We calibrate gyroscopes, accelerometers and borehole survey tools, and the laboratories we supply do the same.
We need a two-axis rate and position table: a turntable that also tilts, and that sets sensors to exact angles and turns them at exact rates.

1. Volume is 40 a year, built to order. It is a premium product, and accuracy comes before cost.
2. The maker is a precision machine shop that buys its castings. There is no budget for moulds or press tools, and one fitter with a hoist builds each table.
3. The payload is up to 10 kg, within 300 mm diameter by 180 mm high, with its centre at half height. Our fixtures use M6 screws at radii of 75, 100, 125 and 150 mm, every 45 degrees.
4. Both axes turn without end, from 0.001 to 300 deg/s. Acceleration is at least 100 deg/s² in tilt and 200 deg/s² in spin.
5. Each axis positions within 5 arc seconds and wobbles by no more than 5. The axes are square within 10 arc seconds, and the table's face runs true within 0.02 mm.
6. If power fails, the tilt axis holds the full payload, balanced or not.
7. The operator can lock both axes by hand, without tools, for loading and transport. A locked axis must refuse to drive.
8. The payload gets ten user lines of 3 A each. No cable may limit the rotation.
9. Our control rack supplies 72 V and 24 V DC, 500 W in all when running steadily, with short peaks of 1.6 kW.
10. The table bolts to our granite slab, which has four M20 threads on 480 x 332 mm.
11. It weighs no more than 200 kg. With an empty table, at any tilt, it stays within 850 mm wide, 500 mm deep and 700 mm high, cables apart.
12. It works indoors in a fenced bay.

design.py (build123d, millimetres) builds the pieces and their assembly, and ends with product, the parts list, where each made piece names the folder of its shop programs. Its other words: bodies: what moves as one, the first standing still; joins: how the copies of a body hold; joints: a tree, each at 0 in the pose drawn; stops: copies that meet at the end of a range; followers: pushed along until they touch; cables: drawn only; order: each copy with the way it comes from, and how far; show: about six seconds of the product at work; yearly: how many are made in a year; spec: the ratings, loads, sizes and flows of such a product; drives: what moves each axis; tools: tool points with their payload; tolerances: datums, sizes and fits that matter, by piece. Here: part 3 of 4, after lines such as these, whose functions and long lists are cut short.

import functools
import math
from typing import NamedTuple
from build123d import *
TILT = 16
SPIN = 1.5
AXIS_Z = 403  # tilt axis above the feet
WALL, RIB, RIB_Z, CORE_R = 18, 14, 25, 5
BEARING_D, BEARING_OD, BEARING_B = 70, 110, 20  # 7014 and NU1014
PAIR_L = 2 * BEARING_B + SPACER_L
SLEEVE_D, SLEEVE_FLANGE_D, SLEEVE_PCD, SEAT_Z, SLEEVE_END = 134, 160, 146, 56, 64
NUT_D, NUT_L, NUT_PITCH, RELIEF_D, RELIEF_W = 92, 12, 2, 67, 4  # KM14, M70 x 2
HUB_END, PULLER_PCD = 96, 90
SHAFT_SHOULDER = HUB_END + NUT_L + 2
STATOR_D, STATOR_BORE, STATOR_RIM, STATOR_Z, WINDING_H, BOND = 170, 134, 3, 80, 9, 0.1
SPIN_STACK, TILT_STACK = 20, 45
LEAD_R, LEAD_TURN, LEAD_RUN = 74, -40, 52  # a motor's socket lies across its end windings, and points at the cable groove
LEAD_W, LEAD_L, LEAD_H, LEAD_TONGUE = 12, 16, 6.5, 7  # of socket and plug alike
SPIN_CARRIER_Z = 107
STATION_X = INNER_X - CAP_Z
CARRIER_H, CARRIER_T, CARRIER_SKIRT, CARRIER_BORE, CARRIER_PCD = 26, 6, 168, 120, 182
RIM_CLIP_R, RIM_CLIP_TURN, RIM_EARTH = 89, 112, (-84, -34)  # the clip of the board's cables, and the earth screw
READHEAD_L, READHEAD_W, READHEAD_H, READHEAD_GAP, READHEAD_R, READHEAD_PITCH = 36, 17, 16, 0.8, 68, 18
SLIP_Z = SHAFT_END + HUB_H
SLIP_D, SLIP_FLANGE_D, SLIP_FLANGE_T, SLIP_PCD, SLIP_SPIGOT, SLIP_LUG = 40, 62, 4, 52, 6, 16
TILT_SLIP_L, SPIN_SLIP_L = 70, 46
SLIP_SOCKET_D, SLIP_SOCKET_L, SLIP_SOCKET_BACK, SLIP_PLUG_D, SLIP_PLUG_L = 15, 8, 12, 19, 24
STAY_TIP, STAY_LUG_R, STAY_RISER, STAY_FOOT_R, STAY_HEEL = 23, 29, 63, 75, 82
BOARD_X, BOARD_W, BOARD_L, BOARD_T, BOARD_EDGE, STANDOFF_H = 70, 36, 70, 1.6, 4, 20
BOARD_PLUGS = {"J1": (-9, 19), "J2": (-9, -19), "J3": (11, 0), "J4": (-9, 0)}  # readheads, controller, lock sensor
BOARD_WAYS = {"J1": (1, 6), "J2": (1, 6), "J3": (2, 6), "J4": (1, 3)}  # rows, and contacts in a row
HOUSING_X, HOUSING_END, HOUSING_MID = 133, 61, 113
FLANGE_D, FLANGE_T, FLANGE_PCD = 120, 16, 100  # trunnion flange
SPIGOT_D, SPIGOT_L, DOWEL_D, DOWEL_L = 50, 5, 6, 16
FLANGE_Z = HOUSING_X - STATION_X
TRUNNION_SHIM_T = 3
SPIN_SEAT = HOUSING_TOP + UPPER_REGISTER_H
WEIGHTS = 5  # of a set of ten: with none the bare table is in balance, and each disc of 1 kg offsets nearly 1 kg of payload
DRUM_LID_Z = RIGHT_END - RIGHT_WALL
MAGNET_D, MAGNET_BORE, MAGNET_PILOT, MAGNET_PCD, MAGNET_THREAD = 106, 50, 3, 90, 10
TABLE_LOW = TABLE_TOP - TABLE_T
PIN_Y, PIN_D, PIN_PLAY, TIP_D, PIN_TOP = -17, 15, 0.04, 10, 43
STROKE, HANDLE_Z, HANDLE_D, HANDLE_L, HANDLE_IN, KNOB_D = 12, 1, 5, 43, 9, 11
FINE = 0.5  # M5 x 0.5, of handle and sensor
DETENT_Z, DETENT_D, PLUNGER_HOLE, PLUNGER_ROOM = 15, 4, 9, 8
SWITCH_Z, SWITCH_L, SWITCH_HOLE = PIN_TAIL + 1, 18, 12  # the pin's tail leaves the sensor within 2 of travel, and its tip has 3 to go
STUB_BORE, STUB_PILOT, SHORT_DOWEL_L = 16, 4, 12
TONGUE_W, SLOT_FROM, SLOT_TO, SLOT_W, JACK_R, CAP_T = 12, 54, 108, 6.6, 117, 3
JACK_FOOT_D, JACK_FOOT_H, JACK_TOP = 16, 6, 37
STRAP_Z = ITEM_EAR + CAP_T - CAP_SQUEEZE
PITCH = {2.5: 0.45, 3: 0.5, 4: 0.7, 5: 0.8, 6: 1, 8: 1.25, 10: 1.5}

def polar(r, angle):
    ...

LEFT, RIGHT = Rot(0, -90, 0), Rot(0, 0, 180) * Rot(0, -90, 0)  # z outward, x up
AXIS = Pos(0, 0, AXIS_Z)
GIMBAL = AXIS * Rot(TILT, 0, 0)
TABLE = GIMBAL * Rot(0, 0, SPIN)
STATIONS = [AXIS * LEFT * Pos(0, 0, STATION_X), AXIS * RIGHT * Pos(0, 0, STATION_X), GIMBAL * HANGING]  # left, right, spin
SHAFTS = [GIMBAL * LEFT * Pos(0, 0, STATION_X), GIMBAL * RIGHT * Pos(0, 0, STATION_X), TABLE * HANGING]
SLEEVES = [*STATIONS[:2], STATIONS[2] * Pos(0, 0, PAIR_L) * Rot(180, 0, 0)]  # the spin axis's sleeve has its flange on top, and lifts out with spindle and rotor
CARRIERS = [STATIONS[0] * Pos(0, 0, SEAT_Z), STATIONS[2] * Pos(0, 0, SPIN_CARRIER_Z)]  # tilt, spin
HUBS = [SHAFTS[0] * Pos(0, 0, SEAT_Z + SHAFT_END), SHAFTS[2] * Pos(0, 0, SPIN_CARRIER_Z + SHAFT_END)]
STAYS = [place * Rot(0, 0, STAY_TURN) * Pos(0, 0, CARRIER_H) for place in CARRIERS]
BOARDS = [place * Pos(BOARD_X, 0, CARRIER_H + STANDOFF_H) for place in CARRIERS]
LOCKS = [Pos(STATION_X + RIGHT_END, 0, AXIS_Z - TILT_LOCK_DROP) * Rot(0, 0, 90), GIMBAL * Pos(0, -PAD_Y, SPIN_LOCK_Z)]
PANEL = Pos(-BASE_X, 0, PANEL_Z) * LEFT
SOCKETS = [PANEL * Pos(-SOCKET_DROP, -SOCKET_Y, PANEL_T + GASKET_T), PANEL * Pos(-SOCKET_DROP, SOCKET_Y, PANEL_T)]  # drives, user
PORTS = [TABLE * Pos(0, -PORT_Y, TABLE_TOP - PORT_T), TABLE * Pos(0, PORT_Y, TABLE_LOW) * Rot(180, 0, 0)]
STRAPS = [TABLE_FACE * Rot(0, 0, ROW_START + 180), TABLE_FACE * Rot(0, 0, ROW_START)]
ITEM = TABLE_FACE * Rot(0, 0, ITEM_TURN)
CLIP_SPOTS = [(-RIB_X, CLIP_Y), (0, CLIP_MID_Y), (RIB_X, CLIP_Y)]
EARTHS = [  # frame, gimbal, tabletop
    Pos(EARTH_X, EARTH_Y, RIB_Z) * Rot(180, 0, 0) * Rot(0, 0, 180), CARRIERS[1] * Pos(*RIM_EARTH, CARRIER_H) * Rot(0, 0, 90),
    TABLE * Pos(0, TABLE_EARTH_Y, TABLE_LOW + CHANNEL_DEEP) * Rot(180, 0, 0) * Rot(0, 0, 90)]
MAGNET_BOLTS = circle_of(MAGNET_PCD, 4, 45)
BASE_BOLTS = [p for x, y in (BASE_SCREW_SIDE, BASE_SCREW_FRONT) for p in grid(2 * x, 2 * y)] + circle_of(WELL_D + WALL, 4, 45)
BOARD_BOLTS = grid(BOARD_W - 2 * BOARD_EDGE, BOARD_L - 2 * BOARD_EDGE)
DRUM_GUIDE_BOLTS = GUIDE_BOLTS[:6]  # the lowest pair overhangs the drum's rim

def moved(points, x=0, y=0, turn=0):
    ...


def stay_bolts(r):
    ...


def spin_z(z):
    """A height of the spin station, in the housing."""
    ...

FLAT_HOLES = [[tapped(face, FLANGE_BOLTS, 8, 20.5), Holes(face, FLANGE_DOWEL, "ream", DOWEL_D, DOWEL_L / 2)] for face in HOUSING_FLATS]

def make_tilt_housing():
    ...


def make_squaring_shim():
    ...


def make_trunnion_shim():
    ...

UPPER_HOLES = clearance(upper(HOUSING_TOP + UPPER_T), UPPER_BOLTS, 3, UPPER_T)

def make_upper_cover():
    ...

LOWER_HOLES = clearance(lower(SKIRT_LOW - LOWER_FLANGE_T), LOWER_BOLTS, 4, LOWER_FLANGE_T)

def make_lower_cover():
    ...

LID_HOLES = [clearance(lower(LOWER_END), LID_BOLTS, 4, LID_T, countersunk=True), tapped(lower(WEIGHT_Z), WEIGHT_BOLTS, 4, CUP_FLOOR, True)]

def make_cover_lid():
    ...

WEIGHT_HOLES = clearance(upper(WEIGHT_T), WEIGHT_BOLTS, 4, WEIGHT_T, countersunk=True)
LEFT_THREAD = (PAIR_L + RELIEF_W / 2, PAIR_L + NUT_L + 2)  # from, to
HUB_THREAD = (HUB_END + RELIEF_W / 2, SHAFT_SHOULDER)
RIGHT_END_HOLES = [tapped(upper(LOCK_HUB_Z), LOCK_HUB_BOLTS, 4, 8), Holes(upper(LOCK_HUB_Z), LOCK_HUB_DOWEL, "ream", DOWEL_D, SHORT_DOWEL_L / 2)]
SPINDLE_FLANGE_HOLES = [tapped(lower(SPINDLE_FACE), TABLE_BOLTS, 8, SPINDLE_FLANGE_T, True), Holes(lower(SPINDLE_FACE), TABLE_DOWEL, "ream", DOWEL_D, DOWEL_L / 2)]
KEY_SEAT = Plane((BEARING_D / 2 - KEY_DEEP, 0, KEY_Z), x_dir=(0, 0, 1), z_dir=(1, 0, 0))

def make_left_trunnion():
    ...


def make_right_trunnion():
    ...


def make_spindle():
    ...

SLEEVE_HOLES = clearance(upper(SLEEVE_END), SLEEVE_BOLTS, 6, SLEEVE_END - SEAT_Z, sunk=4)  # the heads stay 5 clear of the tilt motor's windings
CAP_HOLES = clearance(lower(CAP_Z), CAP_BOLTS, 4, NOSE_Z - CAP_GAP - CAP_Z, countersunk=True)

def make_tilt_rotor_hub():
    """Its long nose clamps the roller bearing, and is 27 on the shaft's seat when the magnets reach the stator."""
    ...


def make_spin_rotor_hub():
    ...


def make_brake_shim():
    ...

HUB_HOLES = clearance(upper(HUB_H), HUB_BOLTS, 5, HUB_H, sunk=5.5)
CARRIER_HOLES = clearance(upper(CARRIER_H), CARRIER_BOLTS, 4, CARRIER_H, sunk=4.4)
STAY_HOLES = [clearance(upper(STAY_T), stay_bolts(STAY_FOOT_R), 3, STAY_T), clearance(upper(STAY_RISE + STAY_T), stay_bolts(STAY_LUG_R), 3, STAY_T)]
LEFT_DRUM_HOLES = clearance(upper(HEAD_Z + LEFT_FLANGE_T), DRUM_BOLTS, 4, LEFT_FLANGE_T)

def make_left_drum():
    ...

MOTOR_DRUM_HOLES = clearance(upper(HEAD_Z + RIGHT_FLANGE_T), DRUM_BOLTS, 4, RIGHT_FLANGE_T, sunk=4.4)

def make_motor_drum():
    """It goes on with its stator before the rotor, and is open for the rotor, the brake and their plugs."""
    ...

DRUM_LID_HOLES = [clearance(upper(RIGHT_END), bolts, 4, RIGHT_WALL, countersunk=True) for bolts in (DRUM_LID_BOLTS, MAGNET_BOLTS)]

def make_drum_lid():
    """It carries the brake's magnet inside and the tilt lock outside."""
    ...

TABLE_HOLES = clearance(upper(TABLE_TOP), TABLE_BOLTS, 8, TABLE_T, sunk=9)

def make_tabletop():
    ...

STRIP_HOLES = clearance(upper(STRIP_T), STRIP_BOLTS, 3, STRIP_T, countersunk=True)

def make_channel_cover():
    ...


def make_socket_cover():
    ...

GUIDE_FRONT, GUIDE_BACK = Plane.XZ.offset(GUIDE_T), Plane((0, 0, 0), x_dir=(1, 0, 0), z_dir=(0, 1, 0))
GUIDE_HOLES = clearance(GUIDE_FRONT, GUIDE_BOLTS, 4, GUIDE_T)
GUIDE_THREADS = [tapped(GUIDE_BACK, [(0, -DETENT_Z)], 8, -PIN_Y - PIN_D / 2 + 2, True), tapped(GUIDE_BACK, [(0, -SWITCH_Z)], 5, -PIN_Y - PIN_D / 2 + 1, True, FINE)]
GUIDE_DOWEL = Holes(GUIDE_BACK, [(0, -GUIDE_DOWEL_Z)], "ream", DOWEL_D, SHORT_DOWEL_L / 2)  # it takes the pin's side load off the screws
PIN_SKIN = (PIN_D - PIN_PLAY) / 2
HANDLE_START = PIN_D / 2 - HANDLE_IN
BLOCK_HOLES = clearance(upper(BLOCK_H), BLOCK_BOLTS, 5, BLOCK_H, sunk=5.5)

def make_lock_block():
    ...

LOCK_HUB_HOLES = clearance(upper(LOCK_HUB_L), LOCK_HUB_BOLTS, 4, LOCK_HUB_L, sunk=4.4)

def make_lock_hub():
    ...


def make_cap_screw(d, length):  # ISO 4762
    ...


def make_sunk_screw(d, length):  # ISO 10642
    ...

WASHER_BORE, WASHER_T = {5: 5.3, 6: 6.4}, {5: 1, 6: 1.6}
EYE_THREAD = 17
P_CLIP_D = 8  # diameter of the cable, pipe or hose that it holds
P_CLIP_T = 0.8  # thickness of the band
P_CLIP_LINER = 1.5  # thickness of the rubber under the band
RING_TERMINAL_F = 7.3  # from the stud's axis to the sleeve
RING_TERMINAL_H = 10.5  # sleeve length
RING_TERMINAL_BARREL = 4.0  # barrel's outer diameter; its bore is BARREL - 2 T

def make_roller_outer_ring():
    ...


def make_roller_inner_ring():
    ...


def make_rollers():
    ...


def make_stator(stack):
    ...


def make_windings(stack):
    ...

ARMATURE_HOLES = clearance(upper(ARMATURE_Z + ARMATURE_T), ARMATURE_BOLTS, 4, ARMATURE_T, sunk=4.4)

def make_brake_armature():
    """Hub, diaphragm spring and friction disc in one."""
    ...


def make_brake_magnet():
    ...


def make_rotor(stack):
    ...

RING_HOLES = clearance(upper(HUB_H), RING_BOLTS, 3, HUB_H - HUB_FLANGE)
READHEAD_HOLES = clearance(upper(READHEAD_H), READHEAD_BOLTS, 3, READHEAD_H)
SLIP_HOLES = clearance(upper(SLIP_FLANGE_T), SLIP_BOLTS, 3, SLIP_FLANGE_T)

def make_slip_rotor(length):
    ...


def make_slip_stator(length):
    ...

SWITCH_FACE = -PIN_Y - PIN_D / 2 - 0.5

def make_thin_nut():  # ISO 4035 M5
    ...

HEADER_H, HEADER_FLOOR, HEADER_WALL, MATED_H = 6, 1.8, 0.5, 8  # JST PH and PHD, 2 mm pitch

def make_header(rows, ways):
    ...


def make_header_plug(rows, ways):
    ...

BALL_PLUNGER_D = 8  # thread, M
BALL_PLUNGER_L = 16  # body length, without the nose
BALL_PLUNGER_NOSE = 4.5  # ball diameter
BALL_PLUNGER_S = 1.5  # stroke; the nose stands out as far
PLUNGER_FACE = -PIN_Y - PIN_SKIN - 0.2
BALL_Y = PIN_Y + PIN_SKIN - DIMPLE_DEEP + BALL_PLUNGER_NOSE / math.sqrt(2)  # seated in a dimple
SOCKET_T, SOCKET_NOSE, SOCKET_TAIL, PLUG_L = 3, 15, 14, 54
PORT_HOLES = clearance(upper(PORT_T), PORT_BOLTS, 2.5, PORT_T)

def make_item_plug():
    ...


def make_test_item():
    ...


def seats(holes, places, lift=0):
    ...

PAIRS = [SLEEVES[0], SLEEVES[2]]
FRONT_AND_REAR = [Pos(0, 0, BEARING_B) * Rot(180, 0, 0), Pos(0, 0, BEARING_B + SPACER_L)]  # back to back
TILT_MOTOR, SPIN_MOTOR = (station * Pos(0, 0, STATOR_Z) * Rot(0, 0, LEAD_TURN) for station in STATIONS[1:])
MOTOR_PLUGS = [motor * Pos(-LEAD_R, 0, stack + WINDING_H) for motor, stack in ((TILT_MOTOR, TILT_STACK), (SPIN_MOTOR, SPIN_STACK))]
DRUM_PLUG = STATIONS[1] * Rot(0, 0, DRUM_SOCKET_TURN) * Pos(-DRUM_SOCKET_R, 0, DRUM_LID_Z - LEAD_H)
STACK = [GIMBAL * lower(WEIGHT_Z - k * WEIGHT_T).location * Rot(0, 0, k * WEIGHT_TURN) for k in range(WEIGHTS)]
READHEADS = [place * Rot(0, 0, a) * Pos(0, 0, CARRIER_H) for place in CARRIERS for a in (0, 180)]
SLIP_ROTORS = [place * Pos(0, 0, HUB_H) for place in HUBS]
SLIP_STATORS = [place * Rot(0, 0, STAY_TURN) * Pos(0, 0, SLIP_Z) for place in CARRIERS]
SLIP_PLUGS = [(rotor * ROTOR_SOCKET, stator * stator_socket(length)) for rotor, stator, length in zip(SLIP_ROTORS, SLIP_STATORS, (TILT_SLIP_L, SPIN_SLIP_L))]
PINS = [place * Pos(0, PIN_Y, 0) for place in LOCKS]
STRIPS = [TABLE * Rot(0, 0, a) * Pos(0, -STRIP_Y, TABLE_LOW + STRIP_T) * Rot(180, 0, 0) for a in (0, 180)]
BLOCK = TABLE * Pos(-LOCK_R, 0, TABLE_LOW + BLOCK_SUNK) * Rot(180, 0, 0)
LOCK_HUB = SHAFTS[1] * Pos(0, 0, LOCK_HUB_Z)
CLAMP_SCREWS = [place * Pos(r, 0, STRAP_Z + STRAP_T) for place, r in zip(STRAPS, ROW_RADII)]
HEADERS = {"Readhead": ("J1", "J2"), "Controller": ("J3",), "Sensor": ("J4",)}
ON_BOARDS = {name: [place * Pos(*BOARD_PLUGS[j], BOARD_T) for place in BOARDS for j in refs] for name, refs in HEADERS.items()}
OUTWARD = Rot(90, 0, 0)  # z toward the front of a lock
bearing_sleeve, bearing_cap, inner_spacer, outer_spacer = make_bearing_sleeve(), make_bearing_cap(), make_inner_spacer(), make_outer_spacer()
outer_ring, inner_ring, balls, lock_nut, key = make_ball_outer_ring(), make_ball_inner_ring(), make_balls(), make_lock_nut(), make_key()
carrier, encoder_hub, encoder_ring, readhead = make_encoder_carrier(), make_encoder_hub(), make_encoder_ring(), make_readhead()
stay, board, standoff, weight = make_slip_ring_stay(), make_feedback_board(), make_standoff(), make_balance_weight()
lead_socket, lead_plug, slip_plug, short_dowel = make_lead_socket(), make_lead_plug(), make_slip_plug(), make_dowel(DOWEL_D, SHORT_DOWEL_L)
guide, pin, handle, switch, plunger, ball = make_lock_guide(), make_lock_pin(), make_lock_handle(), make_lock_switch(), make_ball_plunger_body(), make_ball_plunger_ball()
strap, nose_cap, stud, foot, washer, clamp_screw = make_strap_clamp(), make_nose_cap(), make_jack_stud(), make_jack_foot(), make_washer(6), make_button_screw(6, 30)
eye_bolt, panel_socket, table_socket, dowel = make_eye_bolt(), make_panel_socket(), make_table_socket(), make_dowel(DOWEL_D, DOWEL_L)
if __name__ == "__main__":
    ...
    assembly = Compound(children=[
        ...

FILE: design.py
        *[seat * make_cap_screw(6, 20) for seat in seats(SLEEVE_HOLES, SLEEVES)],  # Sleeve screw
        GIMBAL * Pos(0, 0, SPIN_SEAT) * make_squaring_shim(),  # Squaring shim-1
        *[place * at * outer_ring for place in PAIRS for at in FRONT_AND_REAR],  # Ball bearing outer ring
        *[place * at * balls for place in PAIRS for at in FRONT_AND_REAR],  # Ball bearing balls
        *[place * at * inner_ring for place in PAIRS for at in FRONT_AND_REAR],  # Ball bearing inner ring
        *[place * Pos(0, 0, BEARING_B) * inner_spacer for place in PAIRS],  # Inner spacer
        *[place * Pos(0, 0, BEARING_B) * outer_spacer for place in PAIRS],  # Outer spacer
        STATIONS[1] * make_roller_outer_ring(),  # Roller bearing outer ring-1
        STATIONS[1] * make_rollers(),  # Roller bearing rollers-1
        STATIONS[1] * make_roller_inner_ring(),  # Roller bearing inner ring-1
        *[place * bearing_cap for place in SLEEVES],  # Bearing cap
        *[seat * make_sunk_screw(4, 12) for seat in seats(CAP_HOLES, SLEEVES)],  # Cap screw
        *[place * Pos(0, 0, z) * lock_nut for place, z in zip(SHAFTS, (PAIR_L, HUB_END, HUB_END))],  # Lock nut
        GIMBAL * make_tilt_housing(),  # Tilt housing-1
        SHAFTS[0] * Pos(0, 0, FLANGE_Z) * make_trunnion_shim(),  # Trunnion shim-1
        SHAFTS[0] * make_left_trunnion(),  # Left trunnion-1
        SHAFTS[1] * make_right_trunnion(),  # Right trunnion-1
        *[seat * make_cap_screw(8, 35) for flat, shim in zip(FLAT_HOLES, (TRUNNION_SHIM_T, 0)) for seat in flat[0].seats(GIMBAL, shim + FLANGE_T)],  # Trunnion screw
        *[flat[1].seats(GIMBAL, -DOWEL_L / 2)[0] * dowel for flat in FLAT_HOLES],  # Trunnion dowel
        SHAFTS[2] * make_spindle(),  # Spindle-1
        *[place * KEY_SEAT.location * key for place in SHAFTS[1:]],  # Key
        SHAFTS[1] * make_tilt_rotor_hub(),  # Tilt rotor hub-1
        SHAFTS[1] * Pos(0, 0, STATOR_Z) * make_rotor(TILT_STACK),  # Tilt motor rotor-1
        TILT_MOTOR * make_stator(TILT_STACK),  # Tilt motor stator-1
        TILT_MOTOR * make_windings(TILT_STACK),  # Tilt motor windings-1
        MOTOR_PLUGS[0] * lead_socket,  # Tilt motor socket-1
        MOTOR_PLUGS[0] * lead_plug,  # Tilt motor plug-1
        SHAFTS[1] * Pos(0, 0, SHAFT_SHOULDER) * make_brake_shim(),  # Brake shim-1
        SHAFTS[1] * make_brake_armature(),  # Brake armature-1
        *[seat * make_cap_screw(4, 12) for seat in ARMATURE_HOLES.seats(SHAFTS[1])],  # Armature screw
        STATIONS[1] * make_brake_magnet(),  # Brake magnet-1
        *[seat * make_sunk_screw(4, 16) for seat in DRUM_LID_HOLES[1].seats(STATIONS[1])],  # Magnet screw
        SHAFTS[2] * make_spin_rotor_hub(),  # Spin rotor hub-1
        SHAFTS[2] * Pos(0, 0, STATOR_Z) * make_rotor(SPIN_STACK),  # Spin motor rotor-1
        SPIN_MOTOR * make_stator(SPIN_STACK),  # Spin motor stator-1
        SPIN_MOTOR * make_windings(SPIN_STACK),  # Spin motor windings-1
        MOTOR_PLUGS[1] * lead_socket,  # Spin motor socket-1
        MOTOR_PLUGS[1] * lead_plug,  # Spin motor plug-1
        *[place * carrier for place in CARRIERS],  # Encoder carrier
        *[seat * make_cap_screw(4, 30) for seat in seats(CARRIER_HOLES, CARRIERS)],  # Carrier screw
        *[place * encoder_hub for place in HUBS],  # Encoder hub
        *[seat * make_cap_screw(5, 16) for seat in seats(HUB_HOLES, HUBS)],  # Hub screw
        *[place * encoder_ring for place in HUBS],  # Encoder ring
        *[seat * make_cap_screw(3, 16) for seat in seats(RING_HOLES, HUBS)],  # Ring screw
        *[place * readhead for place in READHEADS],  # Encoder readhead
        *[seat * make_cap_screw(3, 22) for seat in seats(READHEAD_HOLES, READHEADS)],  # Readhead screw
        SLIP_ROTORS[0] * make_slip_rotor(TILT_SLIP_L),  # Tilt slip ring rotor-1
        SLIP_STATORS[0] * make_slip_stator(TILT_SLIP_L),  # Tilt slip ring stator-1
        SLIP_ROTORS[1] * make_slip_rotor(SPIN_SLIP_L),  # Spin slip ring rotor-1
        SLIP_STATORS[1] * make_slip_stator(SPIN_SLIP_L),  # Spin slip ring stator-1
        *[place * slip_plug for place in SLIP_PLUGS[0]],  # Tilt slip ring plug
        *[place * slip_plug for place in SLIP_PLUGS[1]],  # Spin slip ring plug
        *[seat * make_cap_screw(3, 8) for seat in seats(SLIP_HOLES, SLIP_ROTORS)],  # Slip ring screw
        *[place * stay for place in STAYS],  # Slip ring stay
        *[seat * make_cap_screw(3, 6) for place in STAYS for holes in STAY_HOLES for seat in holes.seats(place)],  # Stay screw
        *[place * Pos(x, y, -STANDOFF_H) * standoff for place in BOARDS for x, y in BOARD_BOLTS],  # Standoff
        *[place * board for place in BOARDS],  # Feedback board
        *[place * make_header(*BOARD_WAYS["J1"]) for place in ON_BOARDS["Readhead"]],  # Readhead header
        *[place * make_header_plug(*BOARD_WAYS["J1"]) for place in ON_BOARDS["Readhead"]],  # Readhead plug
        *[place * make_header(*BOARD_WAYS["J3"]) for place in ON_BOARDS["Controller"]],  # Controller header
        *[place * make_header_plug(*BOARD_WAYS["J3"]) for place in ON_BOARDS["Controller"]],  # Controller plug
        *[place * make_header(*BOARD_WAYS["J4"]) for place in ON_BOARDS["Sensor"]],  # Sensor header
        *[place * make_header_plug(*BOARD_WAYS["J4"]) for place in ON_BOARDS["Sensor"]],  # Sensor plug
        *[place * Pos(x, y, BOARD_T) * make_cap_screw(3, 6) for place in BOARDS for x, y in BOARD_BOLTS],  # Board screw
        STATIONS[0] * make_left_drum(),  # Left drum-1
        STATIONS[1] * make_motor_drum(),  # Motor drum-1
        *[seat * make_cap_screw(4, 12) for seat in LEFT_DRUM_HOLES.seats(STATIONS[0]) + MOTOR_DRUM_HOLES.seats(STATIONS[1])],  # Drum screw
        STATIONS[1] * make_drum_lid(),  # Drum lid-1
        *[seat * make_sunk_screw(4, 16) for seat in DRUM_LID_HOLES[0].seats(STATIONS[1])],  # Drum lid screw
        DRUM_PLUG * lead_socket,  # Drum socket-1
        DRUM_PLUG * lead_plug,  # Drum plug-1
        LOCK_HUB * make_lock_hub(),  # Lock hub-1
        RIGHT_END_HOLES[1].seats(SHAFTS[1], -SHORT_DOWEL_L / 2)[0] * short_dowel,  # Lock hub dowel-1
        *[seat * make_cap_screw(4, 25) for seat in LOCK_HUB_HOLES.seats(LOCK_HUB)],  # Lock hub screw
        *[place * guide for place in LOCKS],  # Lock guide
        *[seat * short_dowel for seat in seats(GUIDE_DOWEL, LOCKS, -SHORT_DOWEL_L / 2)],  # Guide dowel
        *[seat * make_cap_screw(4, 12) for seat in GUIDE_HOLES.seats(LOCKS[0])[:len(DRUM_GUIDE_BOLTS)] + GUIDE_HOLES.seats(LOCKS[1])],  # Guide screw
        *[place * pin for place in PINS],  # Lock pin
        *[place * Pos(0, 0, HANDLE_Z) * LEFT * handle for place in PINS],  # Lock handle
        *[place * Pos(0, -PLUNGER_FACE, DETENT_Z) * OUTWARD * plunger for place in LOCKS],  # Plunger body
        *[place * Pos(0, BALL_Y + BALL_PLUNGER_S - BALL_PLUNGER_NOSE / 2, DETENT_Z) * OUTWARD * ball for place in LOCKS],  # Plunger ball
        *[place * Pos(0, SWITCH_L - SWITCH_FACE, SWITCH_Z) * OUTWARD * switch for place in LOCKS],  # Lock sensor
        *[place * GUIDE_BACK.location * Pos(0, -SWITCH_Z) * make_thin_nut() for place in LOCKS],  # Sensor nut
        GIMBAL * make_upper_cover(),  # Upper cover-1
        *[seat * make_cap_screw(3, 8) for seat in UPPER_HOLES.seats(GIMBAL)],  # Upper cover screw
        GIMBAL * make_lower_cover(),  # Lower cover-1
        *[seat * make_cap_screw(4, 12) for seat in LOWER_HOLES.seats(GIMBAL)],  # Lower cover screw
        GIMBAL * make_cover_lid(),  # Cover lid-1
        *[seat * make_sunk_screw(4, 12) for seat in LID_HOLES[0].seats(GIMBAL)],  # Lid screw
        *[place * weight for place in STACK],  # Balance weight
        *[seat * make_sunk_screw(4, 12) for seat in WEIGHT_HOLES.seats(STACK[0])],  # First weight screw
        *[seat * make_sunk_screw(4, 10) for seat in seats(WEIGHT_HOLES, STACK[1:])],  # Weight screw
        TABLE * make_tabletop(),  # Tabletop-1
        SPINDLE_FLANGE_HOLES[1].seats(SHAFTS[2], -DOWEL_L / 2)[0] * dowel,  # Table dowel-1
        *[seat * make_cap_screw(8, 30) for seat in TABLE_HOLES.seats(TABLE)],  # Table screw
        STRIPS[0] * make_channel_cover(),  # Channel cover-1
        STRIPS[1] * make_socket_cover(),  # Socket cover-1
        *[seat * make_sunk_screw(3, 8) for seat in seats(STRIP_HOLES, STRIPS)],  # Channel screw
        *[place * table_socket for place in PORTS],  # Table socket
        *[seat * make_cap_screw(2.5, 5) for seat in seats(PORT_HOLES, PORTS)],  # Table socket screw
        BLOCK * make_lock_block(),  # Lock block-1
        *[seat * make_cap_screw(5, 30) for seat in BLOCK_HOLES.seats(BLOCK)],  # Block screw
        ITEM * make_test_item(),  # Test item-1
        PORTS[1] * make_item_plug(),  # Test item plug-1
        *[place * Pos(0, 0, STRAP_Z) * strap for place in STRAPS],  # Strap clamp
        *[place * Pos(0, 0, STRAP_Z) * nose_cap for place in STRAPS],  # Nose cap
        STRAPS[0] * Pos(JACK_R, 0) * stud,  # Brass jack stud-1
        STRAPS[1] * Pos(JACK_R, 0) * stud,  # Steel jack stud-1
        STRAPS[0] * Pos(JACK_R, 0) * foot,  # Brass jack foot-1

        STRAPS[1] * Pos(JACK_R, 0) * foot,  # Steel jack foot-1
        *[place * washer for place in CLAMP_SCREWS],  # Clamp washer
        *[place * Pos(0, 0, WASHER_T[6]) * clamp_screw for place in CLAMP_SCREWS],  # Clamp screw
    ])

# ---------------------------------------------------------------- Product
def made(folder, material, finish, **more):
    return {"folder": folder, "material": material, "finish": finish, **more}


def bought(name, material, finish, grams, **more):
    return {"bought": name, "material": material, "finish": finish, "grams": grams, **more}


def standard(name, finish="stainless steel"):
    return {"bought": name, "finish": finish}


def thread(male, d, start, end, pitch=None, at=(0, 0)):
    return {"male": male, "d": d, "pitch": pitch or PITCH[d], "from": [*at, start], "to": [*at, end]}


def copies(name, first=1, count=1):
    return [f"{name}-{k}" for k in range(first, first + count)]


def each(name, station, count):
    """The copies at one of several like places, counted from 0."""
    return copies(name, station * count + 1, count)


def ones(*names):
    return [f"{name}-1" for name in names]


def point(place, *at):
    return [round(v, 3) for v in (place * Pos(*at)).position] if at else point(place, 0, 0, 0)


def way(place, *along):
    return [round(v, 5) for v in (place * Pos(*(along or (0, 0, 1)))).position - place.position]


GREY = "#b3bbc3 paint"
SATIN = "satin anodised aluminium"
BALL_BEARING = "sealed angular contact ball bearing 7014 C 2RZ P4, of a matched DB pair, light preload 150 N, greased, 70 x 110 x 20, static 45 kN"
ROLLER_BEARING = "cylindrical roller bearing NU1014 P4, reduced clearance C1 of 10 to 25 um, greased, 70 x 110 x 20, static 70 kN"
TILT_MOTOR_NAME = "frameless torque motor 170 x 45, bore 112, 25 N m, 72 V 4 A, with thermistor"
SPIN_MOTOR_NAME = "frameless torque motor 170 x 20, bore 112, 10 N m, 72 V 2.5 A, with thermistor"
BRAKE_NAME = "permanent magnet power-off brake 106 x 35, without backlash, holds 30 N m, 24 V 20 W"
TILT_SLIP_NAME = "slip ring 40 x 70, gold contacts, 4 circuits of 10 A and 26 of 3 A, a socket on each side"
SPIN_SLIP_NAME = "slip ring 40 x 46, gold contacts, 12 circuits of 3 A, a socket on each side"
PLUNGER_NAME = "ball plunger M8 x 16, slot, steel, 15 to 30 N"
CLIP_NAME = "P-clip 8 mm, band 12 wide, rubber-lined steel, M5"
TERMINAL_NAME = "crimp ring terminal M5, blue, 1.5-2.5 mm2"
LEVEL_NAME = "circular bubble level 33 x 9.5"

# The 42CrMo4 is bought quenched and tempered. Shaft nuts, lock handles, plungers and all screws inside the drums and the gimbal are set with thread lock.
PIECES = {
    "Frame": made("frame", "cast iron", GREY),
    "Base cover": made("base_cover", "aluminium 5052-H32", SATIN),
    "Connector plate": made("connector_plate", "stainless steel 304", "stainless steel"),
    "Tilt housing": made("tilt_housing", "aluminium A356", GREY),
    "Upper cover": made("upper_cover", "aluminium 6061-T6", SATIN),
    "Lower cover": made("lower_cover", "aluminium 6061-T6", SATIN),
    "Cover lid": made("cover_lid", "aluminium 6061-T6", SATIN),
    "Balance weight": made("balance_weight", "mild steel S235", "zinc steel"),
    "Left trunnion": made("left_trunnion", "alloy steel 42CrMo4", "blackened steel", threads=[thread(True, BEARING_D, *LEFT_THREAD, NUT_PITCH)]),
    "Right trunnion": made("right_trunnion", "alloy steel 42CrMo4", "blackened steel", threads=[thread(True, BEARING_D, *HUB_THREAD, NUT_PITCH)]),
    "Spindle": made("spindle", "alloy steel 42CrMo4", "blackened steel", threads=[thread(True, BEARING_D, *HUB_THREAD, NUT_PITCH)]),
    "Bearing sleeve": made("bearing_sleeve", "steel C45", "steel"),
    "Roller sleeve": made("roller_sleeve", "steel C45", "steel"),
    "Bearing cap": made("bearing_cap", "stainless steel 303", "stainless steel"),
    "Inner spacer": made("inner_spacer", "steel C45", "steel"),
    "Outer spacer": made("outer_spacer", "steel C45", "steel"),
    "Squaring shim": made("squaring_shim", "stainless steel 304", "ground steel"),
    "Trunnion shim": made("trunnion_shim", "stainless steel 304", "ground steel"),
    "Brake shim": made("brake_shim", "stainless steel 304", "ground steel"),
    "Tilt rotor hub": made("tilt_rotor_hub", "steel C45", "blackened steel"),
    "Spin rotor hub": made("spin_rotor_hub", "steel C45", "blackened steel"),
    "Encoder hub": made("encoder_hub", "stainless steel 303", "stainless steel"),
    "Encoder carrier": made("encoder_carrier", "aluminium 6061-T6", SATIN),
    "Slip ring stay": made("slip_ring_stay", "stainless steel 304", "stainless steel"),
    "Feedback board": made("feedback_board", "FR4", "green"),
    "Left drum": made("left_drum", "aluminium 6061-T6", SATIN),
    "Motor drum": made("motor_drum", "aluminium 6061-T6", SATIN),
    "Drum lid": made("drum_lid", "aluminium 6061-T6", SATIN),
    "Tabletop": made("tabletop", "aluminium 7075-T6", SATIN),
    "Channel cover": made("channel_cover", "aluminium 5052-H32", SATIN),
    "Socket cover": made("socket_cover", "aluminium 5052-H32", SATIN),
    "Strap clamp": made("strap_clamp", "aluminium 6061-T6", SATIN),
    "Lock guide": made("lock_guide", "stainless steel 303", "stainless steel", threads=[
        {"male": False, "d": h.d, "pitch": h.pitch, "from": [0, 0, z], "to": [0, -h.depth, z]} for h, z in zip(GUIDE_THREADS, (DETENT_Z, SWITCH_Z))]),
    "Lock pin": made("lock_pin", "stainless steel 420", "stainless steel", threads=[{"male": False, "d": HANDLE_D, "pitch": FINE, "from": [-PIN_SKIN, 0, HANDLE_Z], "to": [PIN_SKIN, 0, HANDLE_Z]}]),
    "Lock handle": made("lock_handle", "stainless steel 420", "stainless steel", threads=[thread(True, HANDLE_D, HANDLE_START, PIN_D / 2, FINE)]),
    "Lock block": made("lock_block", "steel C45", "blackened steel"),
    "Lock hub": made("lock_hub", "stainless steel 420", "stainless steel"),
    "Ball bearing outer ring": bought(BALL_BEARING, "bearing steel", "ground steel", 270),
    "Ball bearing balls": bought(BALL_BEARING, "bearing steel", "ground steel", 150),
    "Ball bearing inner ring": bought(BALL_BEARING, "bearing steel", "ground steel", 200),
    "Roller bearing outer ring": bought(ROLLER_BEARING, "bearing steel", "ground steel", 300),
    "Roller bearing rollers": bought(ROLLER_BEARING, "bearing steel", "brass", 190),
    "Roller bearing inner ring": bought(ROLLER_BEARING, "bearing steel", "ground steel", 180),
    "Lock nut": bought("shaft nut KM14, M70x2, 92 x 12", "steel C45", "blackened steel", 230, threads=[thread(False, BEARING_D, 0, NUT_L, NUT_PITCH)]),
    "Key": bought("parallel key DIN6885 A 8 x 7 x 25, steel C45", "steel C45", "bright steel", 10),
    "Tilt motor stator": bought(TILT_MOTOR_NAME, "laminated silicon steel", "steel", 2750),
    "Tilt motor windings": bought(TILT_MOTOR_NAME, "copper, potted", "copper", 850),
    "Tilt motor socket": bought(TILT_MOTOR_NAME, "PA6", "black plastic", 3),
    "Tilt motor plug": bought("flat plug with latch, 12 x 6.5, 4 contacts of 12 A and 4 of 3 A, keyed", "PA6", "black plastic", 4),
    "Tilt motor rotor": bought(TILT_MOTOR_NAME, "steel ring with neodymium magnets", "nickel", 1450),
    "Spin motor stator": bought(SPIN_MOTOR_NAME, "laminated silicon steel", "steel", 1220),
    "Spin motor windings": bought(SPIN_MOTOR_NAME, "copper, potted", "copper", 850),
    "Spin motor socket": bought(SPIN_MOTOR_NAME, "PA6", "black plastic", 3),
    "Spin motor plug": bought("flat plug with latch, 12 x 6.5, 4 contacts of 12 A and 4 of 3 A, keyed", "PA6", "black plastic", 4),
    "Spin motor rotor": bought(SPIN_MOTOR_NAME, "steel ring with neodymium magnets", "nickel", 710),
    "Brake magnet": bought(BRAKE_NAME, "steel, with coil and magnets", "zinc steel", 1340, threads=[thread(False, 4, DRUM_LID_Z, DRUM_LID_Z - MAGNET_THREAD, at=at) for at in MAGNET_BOLTS]),
    "Brake armature": bought(BRAKE_NAME, "nitrided steel", "blackened steel", 440),
    "Drum socket": bought("flat socket, 12 x 6.5, 6 contacts of 3 A, keyed", "PA6", "white plastic", 2),
    "Drum plug": bought("flat plug with latch, 12 x 6.5, 6 contacts of 3 A, keyed", "PA6", "white plastic", 3),
    "Encoder ring": bought("optical angle encoder ring 115 x 95 x 10, absolute", "stainless steel", "stainless steel", 250),
    "Encoder readhead": bought("optical angle encoder readhead, absolute 26 bit, BiSS-C, 5 V 0.25 A", "aluminium", "black plastic", 20),
    "Tilt slip ring rotor": bought(TILT_SLIP_NAME, "brass", "gold", 160),
    "Tilt slip ring stator": bought(TILT_SLIP_NAME, "aluminium", "black anodised aluminium", 130),
    "Spin slip ring rotor": bought(SPIN_SLIP_NAME, "brass", "gold", 120),
    "Spin slip ring stator": bought(SPIN_SLIP_NAME, "aluminium", "black anodised aluminium", 90),
    "Tilt slip ring plug": bought("circular push-pull plug 19 x 24, 4 contacts of 10 A and 26 of 3 A, keyed", "aluminium", "nickel", 16),
    "Spin slip ring plug": bought("circular push-pull plug 19 x 24, 12 contacts of 3 A, keyed", "aluminium", "nickel", 14),
    "Lock sensor": bought("inductive proximity sensor M5x0.5, 18 long, flush, range 1.5, 24 V, PNP, normally open", "stainless steel", "stainless steel", 4, threads=[thread(True, 5, 0, SWITCH_L, FINE)]),
    "Sensor nut": standard("ISO4035 M5x0.5"),
    "Readhead header": bought("JST B6B-PH-K header, 6 contacts of 2 A, keyed", "PA6", "white plastic", 0.4),
    "Readhead plug": bought("JST PHR-6 plug, 6 contacts of 2 A, keyed", "PA6", "white plastic", 0.4),
    "Controller header": bought("JST B12B-PHDSS header, 12 contacts of 3 A, keyed", "PA6", "white plastic", 0.5),
    "Controller plug": bought("JST PHDR-12VS plug, 12 contacts of 3 A, keyed", "PA6", "white plastic", 0.5),
    "Sensor header": bought("JST B3B-PH-K header, 3 contacts of 2 A, keyed", "PA6", "white plastic", 0.2),
    "Sensor plug": bought("JST PHR-3 plug, 3 contacts of 2 A, keyed", "PA6", "white plastic", 0.2),
    "Plunger body": bought(PLUNGER_NAME, "mild steel", "blackened steel", 4.8, threads=[thread(True, BALL_PLUNGER_D, -BALL_PLUNGER_L, 0)]),
    "Plunger ball": bought(PLUNGER_NAME, "hardened steel", "hardened steel", 0.37),
    "Standoff": bought("male-female hexagon standoff M3 x 20 + 6, 5.5 across flats, brass", "brass", "brass", 4.4, threads=[thread(True, 3, 0, -6), thread(False, 3, STANDOFF_H, STANDOFF_H - 6)]),
    "Eye bolt": bought("eye bolt DIN580 M10, 230 kg, stainless A2", "stainless steel", "stainless steel", 93, threads=[thread(True, 10, -EYE_THREAD, 0)]),
    "Level case": bought(LEVEL_NAME, "aluminium", "white paint", 9),
    "Level vial": bought(LEVEL_NAME, "glass", "#3c4040 plastic", 5),
    "Clip band": bought(CLIP_NAME, "zinc steel", "zinc steel", 4.9),
    "Clip liner": bought(CLIP_NAME, "rubber", "black rubber", 0.9, flexible=True),
    "Earth terminal": bought(TERMINAL_NAME, "copper, tinned", "tin", 0.76),
    "Earth terminal sleeve": bought(TERMINAL_NAME, "pvc", "blue plastic", 0.09),
    "Drive socket": bought("circular connector, square flange socket 34, 41 contacts, 7 of 15 A, keyed", "aluminium", "#1d7a2a paint", 40),
    "User socket": bought("circular connector, square flange socket 34, 19 contacts of 5 A, keyed", "aluminium", "#1d6a3a paint", 38),
    "Socket gasket": bought("flange gasket 34 x 2.5 for a circular connector", "silicone", "#e03a14 rubber", 1.5),
    "Drive plug": bought("circular connector, bayonet cable plug, 41 contacts, 7 of 15 A, keyed", "aluminium", "#1f9a14 paint", 70),
    "Dust cap": bought("dust cap 25 for a circular connector", "LDPE", "#d9deee plastic", 2),
    "Table socket": bought("miniature rectangular socket, flange 36 x 10, 15 contacts of 3 A", "aluminium", "nickel", 5),
    "Test item": bought("inertial sensor under test, 52 x 44 x 23, 12 V 0.5 W", "aluminium", "#d9b04a paint", 110, prop=True),
    "Test item plug": bought("miniature rectangular cable plug with latch, 15 contacts of 3 A", "aluminium", "nickel", 6),
    "Nose cap": bought("rubber end cap for flat bar 12 x 7", "rubber", "black rubber", 2.5),
    "Brass jack stud": bought("levelling screw M6 x 35, brass, foot 16", "brass", "brass", 8, threads=[thread(True, 6, JACK_FOOT_H, JACK_TOP)]),
    "Brass jack foot": bought("levelling screw M6 x 35, brass, foot 16", "PA6", "black plastic", 1),
    "Steel jack stud": bought("levelling screw M6 x 35, stainless, foot 16", "stainless steel", "stainless steel", 7.5, threads=[thread(True, 6, JACK_FOOT_H, JACK_TOP)]),
    "Steel jack foot": bought("levelling screw M6 x 35, stainless, foot 16", "PA6", "black plastic", 1),
    "Clamp washer": standard("ISO7089 M6"),
    "Clamp screw": standard("ISO7380 M6x30"),
    "Trunnion screw": standard("ISO4762 M8x35", "blackened steel"),
    "Trunnion dowel": standard("ISO2338 6x16"),
    "Table dowel": standard("ISO2338 6x16"),
    "Lock hub dowel": standard("ISO2338 6x12"),
    "Guide dowel": standard("ISO2338 6x12"),
    "Table screw": standard("ISO4762 M8x30"),
    "Block screw": standard("ISO4762 M5x30"),
    "Sleeve screw": standard("ISO4762 M6x20"),
    "Hub screw": standard("ISO4762 M5x16"),
    "Clip screw": standard("ISO4762 M5x8"),
    "Clip washer": standard("ISO7089 M5"),
    "Earth screw": standard("ISO4762 M5x8"),
    "Earth washer": standard("ISO7089 M5"),
    "Carrier screw": standard("ISO4762 M4x30"),
    "Lock hub screw": standard("ISO4762 M4x25"),
    "Drum screw": standard("ISO4762 M4x12"),
    "Armature screw": standard("ISO4762 M4x12"),
    "Guide screw": standard("ISO4762 M4x12"),
    "Lower cover screw": standard("ISO4762 M4x12"),
    "Plate screw": standard("ISO4762 M4x10"),
    "Readhead screw": standard("ISO4762 M3x22"),
    "Ring screw": standard("ISO4762 M3x16"),
    "Drive socket screw": standard("ISO4762 M3x8"),
    "User socket screw": standard("ISO4762 M3x6"),
    "Slip ring screw": standard("ISO4762 M3x8"),
    "Upper cover screw": standard("ISO4762 M3x8"),
    "Stay screw": standard("ISO4762 M3x6"),
    "Board screw": standard("ISO4762 M3x6"),
    "Table socket screw": standard("ISO4762 M2.5x5"),
    "Magnet screw": standard("ISO10642 M4x16"),
    "Drum lid screw": standard("ISO10642 M4x16"),
    "First weight screw": standard("ISO10642 M4x12"),
    "Weight screw": standard("ISO10642 M4x10"),
    "Base cover screw": standard("ISO10642 M3x8"),
    "Cap screw": standard("ISO10642 M4x12"),
    "Lid screw": standard("ISO10642 M4x12"),
    "Channel screw": standard("ISO10642 M3x8"),
}
for axis_name in ("Tilt", "Spin"):
    PIECES[f"{axis_name} slip ring stator"]["threads"] = [thread(False, 3, SLIP_LUG, SLIP_LUG - 6, at=at) for at in stay_bolts(STAY_LUG_R)]


def on_board(k, part):
    """The headers, or their plugs, on the tilt (0) or the spin (1) feedback board."""
    return [copy for name, refs in HEADERS.items() for copy in each(f"{name} {part}", k, len(refs))]


def turning(k):
    """What turns with the shaft at the left (0) or the spin (1) bearing pair."""
    return [*each("Ball bearing inner ring", k, 2), *each("Inner spacer", k, 1), *each("Lock nut", 2 * k, 1), *each("Encoder hub", k, 1), *each("Hub screw", k, 6),
            *each("Encoder ring", k, 1), *each("Ring screw", k, 6), *each("Slip ring screw", k, 3), *[f"{('Tilt', 'Spin')[k]} slip ring {part}-1" for part in ("rotor", "plug")]]


def earth(n):
    return [f"Earth {part}-{n}" for part in ("terminal", "terminal sleeve", "washer", "screw")]


BODIES = {
    "frame": ["Frame-1"],
    "gimbal": [
        *ones("Tilt housing", "Left trunnion", "Right trunnion", "Roller bearing inner ring", "Key", "Tilt rotor hub", "Tilt motor rotor", "Lock hub", "Lock hub dowel",
              "Spin motor stator", "Spin motor windings", "Spin motor socket", "Spin motor plug", "Spin slip ring stator", "Upper cover", "Lower cover", "Cover lid",
              "Trunnion shim", "Squaring shim", "Brake shim", "Brake armature"),
        *copies("Armature screw", 1, 6), "Spin slip ring plug-2", "Guide dowel-2", *earth(2),
        *turning(0), "Lock nut-2", *copies("Trunnion screw", 1, 12), *copies("Trunnion dowel", 1, 2), *copies("Lock hub screw", 1, 4),
        "Bearing sleeve-2", "Outer spacer-2", "Bearing cap-3", *each("Ball bearing outer ring", 1, 2), *each("Ball bearing balls", 1, 2), *each("Sleeve screw", 2, 6), *each("Cap screw", 2, 6),
        "Encoder carrier-2", "Slip ring stay-2", "Feedback board-2", *each("Carrier screw", 1, 4), *each("Encoder readhead", 1, 2), *each("Readhead screw", 1, 4),
        *each("Stay screw", 1, 4), *each("Standoff", 1, 4), *each("Board screw", 1, 4), "Lock guide-2", "Plunger body-2", "Lock sensor-2", "Sensor nut-2", *copies("Guide screw", 7, 8),
        *on_board(1, "header"), *on_board(1, "plug"), *[f"Clip {part}-5" for part in ("band", "liner", "washer", "screw")],
        *copies("Upper cover screw", 1, 6), *copies("Lower cover screw", 1, 8), *copies("Lid screw", 1, 6),
        *copies("Balance weight", 1, WEIGHTS), *copies("First weight screw", 1, 4), *copies("Weight screw", 1, 4 * WEIGHTS - 4)],
    "table": [
        *ones("Tabletop", "Spindle", "Spin rotor hub", "Spin motor rotor", "Table dowel", "Channel cover", "Socket cover", "Lock block", "Test item", "Test item plug",
              "Brass jack stud", "Brass jack foot", "Steel jack stud", "Steel jack foot"),
        *turning(1), *earth(3), "Key-2", *copies("Table screw", 1, 8), *copies("Channel screw", 1, 8), *copies("Table socket screw", 1, 4),
        *[copy for name in ("Table socket", "Block screw", "Strap clamp", "Nose cap", "Clamp washer", "Clamp screw") for copy in copies(name, 1, 2)]],
    "tilt pin": ["Lock pin-1", "Lock handle-1"],
    "spin pin": ["Lock pin-2", "Lock handle-2"],
    "tilt ball": ["Plunger ball-1"],
    "spin ball": ["Plunger ball-2"],
}

JOINS = [
    ["Level case-1", "Frame-1", "glue"],
    ["Tilt motor stator-1", "Motor drum-1", "glue"],
    ["Spin motor stator-1", "Tilt housing-1", "glue"],
    ["Tilt motor rotor-1", "Tilt rotor hub-1", "glue"],
    ["Spin motor rotor-1", "Spin rotor hub-1", "glue"],
    ["Trunnion dowel-1", "Tilt housing-1", "press"],  # dowels are m6 in H7, and shut in by blind holes and slots; drawn at their nominal size
    ["Trunnion dowel-2", "Tilt housing-1", "press"],
    ["Table dowel-1", "Spindle-1", "press"],
    ["Lock hub dowel-1", "Right trunnion-1", "press"],
    ["Guide dowel-1", "Lock guide-1", "press"],
    ["Guide dowel-2", "Lock guide-2", "press"],
    ["Drum socket-1", "Drum lid-1", "glue"],
    *[[f"{name} plug-1", f"{name} socket-1", "press"] for name in ("Tilt motor", "Spin motor", "Drum")],  # these and the slip rings' plugs are held by their latches
    *[[f"{name} slip ring plug-{n}", f"{name} slip ring {part}-1", "press"] for name in ("Tilt", "Spin") for n, part in ((1, "rotor"), (2, "stator"))],
    ["Drive plug-1", "Drive socket-1", "press"],  # held by its bayonet ring
    ["Dust cap-1", "User socket-1", "press"],
    ["Test item plug-1", "Table socket-2", "press"],  # held by its latch
    ["Nose cap-1", "Strap clamp-1", "press"],
    ["Nose cap-2", "Strap clamp-2", "press"],
    *[[header, f"Feedback board-{k + 1}", "solder"] for k in (0, 1) for header in on_board(k, "header")],
    *[[plug, header, "press"] for k in (0, 1) for plug, header in zip(on_board(k, "plug"), on_board(k, "header"))],
]

LOCKED = {"tilt": -TILT, "spin": 90 - SPIN}  # where each lock's pin finds its hole
JOINTS = [
    {"name": "tilt", "type": "hinge", "on": "frame", "moves": "gimbal", "at": point(AXIS), "axis": [1, 0, 0]},
    {"name": "spin", "type": "hinge", "on": "gimbal", "moves": "table", "at": point(AXIS), "axis": way(GIMBAL)},
]
for k, (axis_name, body) in enumerate((("tilt", "frame"), ("spin", "gimbal"))):
    JOINTS += [
        {"name": f"{axis_name} lock", "type": "screw", "on": body, "moves": f"{axis_name} pin", "at": point(PINS[k]), "axis": way(PINS[k]), "pitch": 2 * STROKE, "range": [0, 180],
         "after": {axis_name: LOCKED[axis_name]}, "holds_by": [f"Plunger ball-{k + 1}", f"Lock pin-{k + 1}"]},
        {"name": f"{axis_name} detent", "type": "slide", "on": body, "moves": f"{axis_name} ball", "at": point(LOCKS[k], 0, BALL_Y, DETENT_Z), "axis": way(LOCKS[k], 0, 1, 0), "range": [0, 1.2]},
    ]


# ---- Order of assembly
def put(names, place, travel, *along):
    return {"put": [names] if isinstance(names, str) else names, "from": way(place, *along), "travel": travel}


def group(name, first, *steps):
    return {"group": name, "steps": [{"put": [first]}, *steps]}


BACK = (0, 0, -1)


def cartridge(station):
    """A sleeve is filled from its nose, and closed by its cap."""
    place, k = SLEEVES[station], station // 2
    if station == 1:
        first, filling = "Roller sleeve-1", [ones("Roller bearing outer ring", "Roller bearing rollers", "Roller bearing inner ring")]
    else:
        front, rear = ([f"Ball bearing {part}-{2 * k + n}" for part in ("outer ring", "balls", "inner ring")] for n in (1, 2))
        first, filling = f"Bearing sleeve-{k + 1}", [rear, [f"Outer spacer-{k + 1}", f"Inner spacer-{k + 1}"], front]
    return group(f"cartridge {station + 1}", first, *[put(names, place, 70, *BACK) for names in (*filling, f"Bearing cap-{station + 1}", each("Cap screw", station, 6))])


def key_step(station):
    return {"put": [f"Key-{station}"], "path": [way(SHAFTS[station], 6, 0, 0), way(SHAFTS[station], 0, 0, 100)]}


def rotor_steps(axis_name, station):
    return [put(f"@{axis_name} rotor", SHAFTS[station], 150), put(f"Lock nut-{station + 1}", SHAFTS[station], 80)]


def stator_step(axis_name, station, *along):
    return put(ones(*[f"{axis_name} motor {part}" for part in ("stator", "windings", "socket")]), STATIONS[station], 80, *along)


def plug_step(name, place, out=60):
    """A flat plug comes in along the shaft, and is pushed sideways into its socket."""
    return {"put": [name], "path": [way(place, 0, -LEAD_TONGUE - 1, 0), way(place, 0, 0, out)]}


def encoder_steps(axis_name, k):
    names = [
        each("Encoder carrier", k, 1), each("Carrier screw", k, 4), each("Encoder hub", k, 1), each("Hub screw", k, 6), each("Encoder ring", k, 1), each("Ring screw", k, 6),
        each("Encoder readhead", k, 2), each("Readhead screw", k, 4), each("Standoff", k, 4), f"@{axis_name} board", each("Board screw", k, 4), on_board(k, "plug")[:3],
        [f"Clip band-{4 + k}", f"Clip liner-{4 + k}"], f"Clip washer-{4 + k}", f"Clip screw-{4 + k}"]
    return [put(step, CARRIERS[k], 80) for step in names]


def earth_steps(n, travel):
    return [put(names, EARTHS[n - 1], travel) for names in (earth(n)[:2], *earth(n)[2:])]


def slip_ring_steps(axis_name, k):
    """The inner plug is drawn out of the shaft, mated, and pushed back with the slip ring."""
    rotor, stator, inner_plug, outer_plug = *ones(f"{axis_name} slip ring rotor", f"{axis_name} slip ring stator"), *copies(f"{axis_name} slip ring plug", 1, 2)
    return [
        group(f"{axis_name} slip ring", inner_plug, put([rotor, stator], CARRIERS[k], 20)),
        *[put(names, CARRIERS[k], 80) for names in (f"@{axis_name} slip ring", each("Slip ring screw", k, 3), each("Slip ring stay", k, 1), each("Stay screw", k, 4))],
        {"put": [outer_plug], "path": [way(SLIP_PLUGS[k][1], 0, 0, SLIP_SOCKET_L + 2), way(CARRIERS[k], 0, 0, 40)]}]


def lock_group(k):
    place, n = LOCKS[k], k + 1
    return group(
        f"lock {n}", f"Lock guide-{n}", put(f"Lock pin-{n}", place, 90, *BACK), put(f"Lock handle-{n}", place, 20, -1, 0, 0),
        *[put(names, place, 20, 0, 1, 0) for names in ([f"Plunger body-{n}", f"Plunger ball-{n}"], f"Guide dowel-{n}", f"Lock sensor-{n}", f"Sensor nut-{n}")])


def weight_steps(k):
    return [put(f"Balance weight-{k + 1}", GIMBAL, 45, *BACK), put(each("Weight screw", k - 1, 4) if k else copies("First weight screw", 1, 4), GIMBAL, 45, *BACK)]


def strap_group(k, metal):
    return group(f"strap {k + 1}", f"Strap clamp-{k + 1}", put(f"Nose cap-{k + 1}", STRAPS[k], 20, -1, 0, 0), put(ones(f"{metal} jack stud", f"{metal} jack foot"), STRAPS[k], 40, *BACK))


# There are three harnesses, each made up on the bench with its plugs, and laid while its way is open; cables have no steps here
#   Frame: it goes in through the window behind the connector plate, and its ends hang out of both heads.
#   Gimbal: it is laid through the housing's groove before the stator is bonded, and its plug hangs out of the left bore.
#   Tabletop: it is laid in the channel, and its plug goes down the spindle.
ORDER = [
    {"put": ["Frame-1"]},
    group("panel", "Connector plate-1", *[put(names, PANEL, 30) for names in (
        "Socket gasket-1", ones("Drive socket", "User socket"), copies("Drive socket screw", 1, 4) + copies("User socket screw", 1, 4))]),
    *[put(names, PANEL, 30) for names in ("@panel", copies("Plate screw", 1, 4))],
    *[put([f"Clip band-{n}", f"Clip liner-{n}"], AXIS, 40, *BACK) for n in (1, 2, 3)],
    *[put(copies(f"Clip {part}", 1, 3), AXIS, 40, *BACK) for part in ("washer", "screw")],
    *earth_steps(1, 40),
    put("Base cover-1", AXIS, 20, *BACK), put(copies("Base cover screw", 1, len(BASE_BOLTS)), AXIS, 20, *BACK),
    put(ones("Level case", "Level vial"), AXIS, 20),
    put(copies("Eye bolt", 1, 2), AXIS, 30, 0, -1, 0),
    put(copies("Eye bolt", 3, 2), AXIS, 30, 0, 1, 0),
    *[cartridge(station) for station in range(3)],  # each is pressed onto its shaft by a tube on the inner ring
    *[group(f"{axis_name} board", f"Feedback board-{k + 1}", put(on_board(k, "header"), CARRIERS[k], 10)) for k, axis_name in enumerate(("Tilt", "Spin"))],
    group("Spin rotor", "Spin rotor hub-1", put("Spin motor rotor-1", SHAFTS[2], 40)),
    group("Tilt rotor", "Tilt rotor hub-1", put("Tilt motor rotor-1", SHAFTS[1], 60)),
    lock_group(0), lock_group(1),
    group("spindle", "Spindle-1", put("Table dowel-1", GIMBAL, 20), put("@cartridge 3", STATIONS[2], 150), key_step(2), *rotor_steps("Spin", 2)),
    group(
        "spin axis", "Tilt housing-1",
        put("Trunnion dowel-1", STATIONS[0], 20), put("Trunnion dowel-2", STATIONS[1], 20), put("Trunnion shim-1", STATIONS[0], 20),
        stator_step("Spin", 2), plug_step("Spin motor plug-1", MOTOR_PLUGS[1]),
        put("Squaring shim-1", GIMBAL, 20), put("@spindle", GIMBAL, 160), put(each("Sleeve screw", 2, 6), GIMBAL, 40),  # the sleeve guides the rotor into the stator
        *encoder_steps("Spin", 1), *earth_steps(2, 40),
        put("@lock 2", GIMBAL, 40, 0, -1, 0), put(copies("Guide screw", 7, 8), GIMBAL, 40, 0, -1, 0), put("Sensor plug-2", CARRIERS[1], 40),
        put("Upper cover-1", GIMBAL, 50), put(copies("Upper cover screw", 1, 6), GIMBAL, 40)),
    put("@spin axis", AXIS, 320),  # it lies in a cradle on the deck until both trunnions are in their bearings
    *[step for k, side in enumerate(("Left", "Right")) for step in (
        put(f"{side} trunnion-1", STATIONS[k], 170), put(each("Trunnion screw", k, 6), STATIONS[k], 210),
        put(f"@cartridge {k + 1}", STATIONS[k], 180), put(each("Sleeve screw", k, 6), STATIONS[k], 70))],
    put("Lock nut-1", STATIONS[0], 60), *encoder_steps("Tilt", 0), put("Sensor plug-1", CARRIERS[0], 40), *slip_ring_steps("Tilt", 0),
    put("Left drum-1", STATIONS[0], 80), put(each("Drum screw", 0, 8), STATIONS[0], 80),
    key_step(1),
    group("motor drum", "Motor drum-1", stator_step("Tilt", 1, *BACK)),
    put("@motor drum", STATIONS[1], 110), put(each("Drum screw", 1, 8), STATIONS[1], 60),  # the harness's two flat plugs come out through its groove
    *rotor_steps("Tilt", 1), plug_step("Tilt motor plug-1", MOTOR_PLUGS[0]),
    *[put(names, STATIONS[1], 60) for names in ("Brake shim-1", "Brake armature-1", copies("Armature screw", 1, 6))],
    group(
        "drum lid", "Drum lid-1", put("Brake magnet-1", STATIONS[1], 20, *BACK), put(copies("Magnet screw", 1, 4), STATIONS[1], 20),
        put("@lock 1", STATIONS[1], 40), put(copies("Guide screw", 1, 6), STATIONS[1], 40),
        put("Drum socket-1", STATIONS[1], 30, *BACK), plug_step("Drum plug-1", DRUM_PLUG, -30)),  # it is plugged in beside the open drum
    *[put(names, STATIONS[1], 50) for names in ("@drum lid", copies("Drum lid screw", 1, 8), "Lock hub dowel-1", "Lock hub-1", copies("Lock hub screw", 1, 4))],
    group(
        "tabletop", "Tabletop-1", put("Table socket-1", TABLE, 20), put(each("Table socket screw", 0, 2), TABLE, 20), *earth_steps(3, 30),
        *[put(names, TABLE, 40, *BACK) for names in (
            ones("Channel cover", "Socket cover", "Lock block"), [*copies("Channel screw", 1, 8), *copies("Block screw", 1, 2)], "Table socket-2", each("Table socket screw", 1, 2))]),
    put("@tabletop", TABLE, 60), put(copies("Table screw", 1, 8), TABLE, 50),
    *slip_ring_steps("Spin", 1),
    put("Lower cover-1", GIMBAL, 95, *BACK), put(copies("Lower cover screw", 1, 8), GIMBAL, 115, *BACK),
    put("Cover lid-1", GIMBAL, 60, *BACK), put(copies("Lid screw", 1, 6), GIMBAL, 20, *BACK),
    *[step for k in range(WEIGHTS) for step in weight_steps(k)],
    strap_group(0, "Brass"), strap_group(1, "Steel"),
    *[put(names, TABLE, 40) for names in ("Test item-1", "@strap 1", "@strap 2", copies("Clamp washer", 1, 2), copies("Clamp screw", 1, 2))],
    put("Test item plug-1", TABLE, 10, *BACK),
    put(ones("Drive plug", "Dust cap"), PANEL, 30),
]


# ---- Cables
def cable(d, finish, body, *legs):
    """A cable through corners, each leg a place and points in it; every corner is rounded to a little over three diameters."""
    corners = [Vector(point(leg[0], *at)) for leg in legs for at in leg[1:]]
    ways = [(b - a).normalized() for a, b in zip(corners, corners[1:])]
    marks = [(corners[0], ways[0])]
    for corner, come, go in zip(corners[1:], ways, ways[1:]):
        back = 3.3 * d * math.tan(math.radians(come.get_angle(go)) / 2)
        marks += [(corner - come * back, come), (corner + go * back, go)] if back > 0.3 else []
    marks.append((corners[-1], ways[-1]))
    return {"d": d, "finish": finish, "through": [[body, [round(v, 2) for v in at], [round(v, 4) for v in along]] for at, along in marks]}


POWER, SIGNAL, USER, THIN = 6, 5, 5, 3  # cable diameters
FLOOR = Location()
TERMINAL_END = (RING_TERMINAL_F + RING_TERMINAL_H, 0, RING_TERMINAL_BARREL / 2)
DRIVE_TAIL, USER_TAIL = (point(place, 0, 0, -SOCKET_TAIL) for place in SOCKETS)
CLIP_H = P_CLIP_T + P_CLIP_LINER + P_CLIP_D / 2
RISER_X, NOTCH_X, CLIP_Z, PLUG_TOP = -222, -90, RIB_Z - CLIP_H, BOARD_T + MATED_H
SIGNAL_R, THIN_R = RIM_CLIP_R + THIN / 2, RIM_CLIP_R - SIGNAL / 2  # side by side in a carrier's clip
SLIP_OUT, SLIP_IN = SLIP_Z + TILT_SLIP_L - SLIP_SOCKET_BACK, SLIP_Z - SLIP_SPIGOT - SLIP_PLUG_L  # where the cables leave the slip rings' plugs
MOTOR_LANE = moved([(-LEAD_R, -LEAD_RUN)], turn=LEAD_TURN)[0]  # the places of the cables in a groove
SIGNAL_LANE, EARTH_LANE, USER_LANE, SENSOR_LANE = (NOTCH_X, 2), (NOTCH_X + 2, -4), (NOTCH_X, -10), (NOTCH_X, -8)
LEAD_Z, CHANNEL_Z = LEAD_H / 2, TABLE_LOW + 7


def from_socket(tail, dy, dz, lane, x=RISER_X):
    """From a panel socket up the left upright and out through the carrier's notch."""
    y, z = tail[1] + dy, tail[2] + dz
    return FLOOR, (tail[0], y, z), (x, y, z), (x, y, z + 45), (x, lane, 240), (x, lane, AXIS_Z + NOTCH_X)


def to_slip_ring(lane):
    return CARRIERS[0], (NOTCH_X, lane, SLIP_OUT), (-SLIP_D / 2 - 1 - SLIP_PLUG_L, 0.8 * lane, SLIP_OUT)


def into_motor(k):
    return MOTOR_PLUGS[k], (0, -LEAD_RUN, LEAD_Z), (0, -LEAD_L, LEAD_Z)


def under_deck(dy):
    return FLOOR, *[(x + dx, y + dy, CLIP_Z) for x, y in CLIP_SPOTS for dx in ((22,) if x < 0 else (-22,) if x > 0 else (-60, 60))]


def through_trunnion(y, z, lane):
    """From the tilt slip ring's inner plug, along the trunnion and down the housing's groove."""
    return GIMBAL, (-STATION_X - SEAT_Z - SLIP_IN, y, z), (SPIGOT_L - HOUSING_X, y, z), (lane[0], -lane[1], z), (lane[0], -lane[1], -28)


def up_the_spindle(x, y):
    return TABLE, (x, y, spin_z(SPIN_CARRIER_Z + SLIP_IN))


def round_the_rim(k, plug, r, top, *start):
    """From a carrier's notch along its rim, through the clip, and down into a plug of the board."""
    rim = [(*polar(r, RIM_CLIP_TURN + turn_by), CARRIER_H + CLIP_H) for turn_by in (24, 12, 4, -4, -12, -24, -37)]
    return (CARRIERS[k], *start, *rim, (*polar(r - 2.5, 35), top)), into_board(k, plug, top - CARRIER_H - STANDOFF_H - PLUG_TOP)


def into_board(k, plug, rise):
    return BOARDS[k], (*BOARD_PLUGS[plug], PLUG_TOP + rise), (*BOARD_PLUGS[plug], PLUG_TOP)


def readhead_lead(k, side):
    y, z = side * READHEAD_R, CARRIER_H + READHEAD_H / 2
    top = CARRIER_H + STANDOFF_H + PLUG_TOP + 13
    return cable(THIN, "black rubber", ("frame", "gimbal")[k], (CARRIERS[k], (READHEAD_L / 2, y, z), (36, y, z), (36, y, top)), into_board(k, "J1" if side > 0 else "J2", 13))


# Supply, all from the rack through the drive plug. The rack holds the fuses, the stop button and its safety relay.
#   72 V DC bus, tilt amplifier, 4 A (12 A peak): tilt motor, by 4 x 0.75 mm2 FEP under the deck, with a pair each for its thermistor and for the brake.
#   72 V DC bus, spin amplifier, 2.5 A (7.5 A peak): spin motor, by 3 x 0.75 mm2 FEP and a thermistor pair, through the tilt slip ring's 10 A circuits.
#   24 V DC, 0.85 A, from the tilt amplifier's brake output through the safety relay: it opens the tilt brake, and only once the motor holds the load.
#     The stop button halts both axes with their motors, lets the brake shut, and then cuts the amplifiers; a drive fault or a power cut shuts the brake at once.
#     A hold-to-run key on the rack opens the brake for balancing.
#   24 V DC, 0.5 A: both feedback boards, the spin axis's through the tilt slip ring. Each has a 1 A fuse, feeds its lock sensor, and makes 5 V, 0.5 A for its two readheads.
#   Readhead data (BiSS-C) and the lock signal go back in the same cable. A sensor conducts only while its pin is clear of hub or block, so a shut lock or a broken lead
#     keeps that axis's drive off, and no other. The tilt pin is set and drawn while the brake holds the gimbal, and so carries no load as it moves.
#   Earth: from the drive socket to the screw under the deck; by the fourth 10 A circuit to the screw on the spin encoder's carrier; and from there by two circuits
#     of the spin slip ring to the screw in the tabletop's channel. All three seats are masked.
#   User lines, 10 x 3 A: from the user socket through both slip rings, five to each of the table's sockets.
# The cables to the motor drum have 150 mm of slack in the right upright, and those to the slip rings' inner plugs 80 mm in gallery and spindle; they are drawn taut
CABLES = [
    cable(14, "black rubber", "frame", (SOCKETS[0], (0, 0, PLUG_L), (0, 0, 85), (-4, 5, 117))),  # to the rack
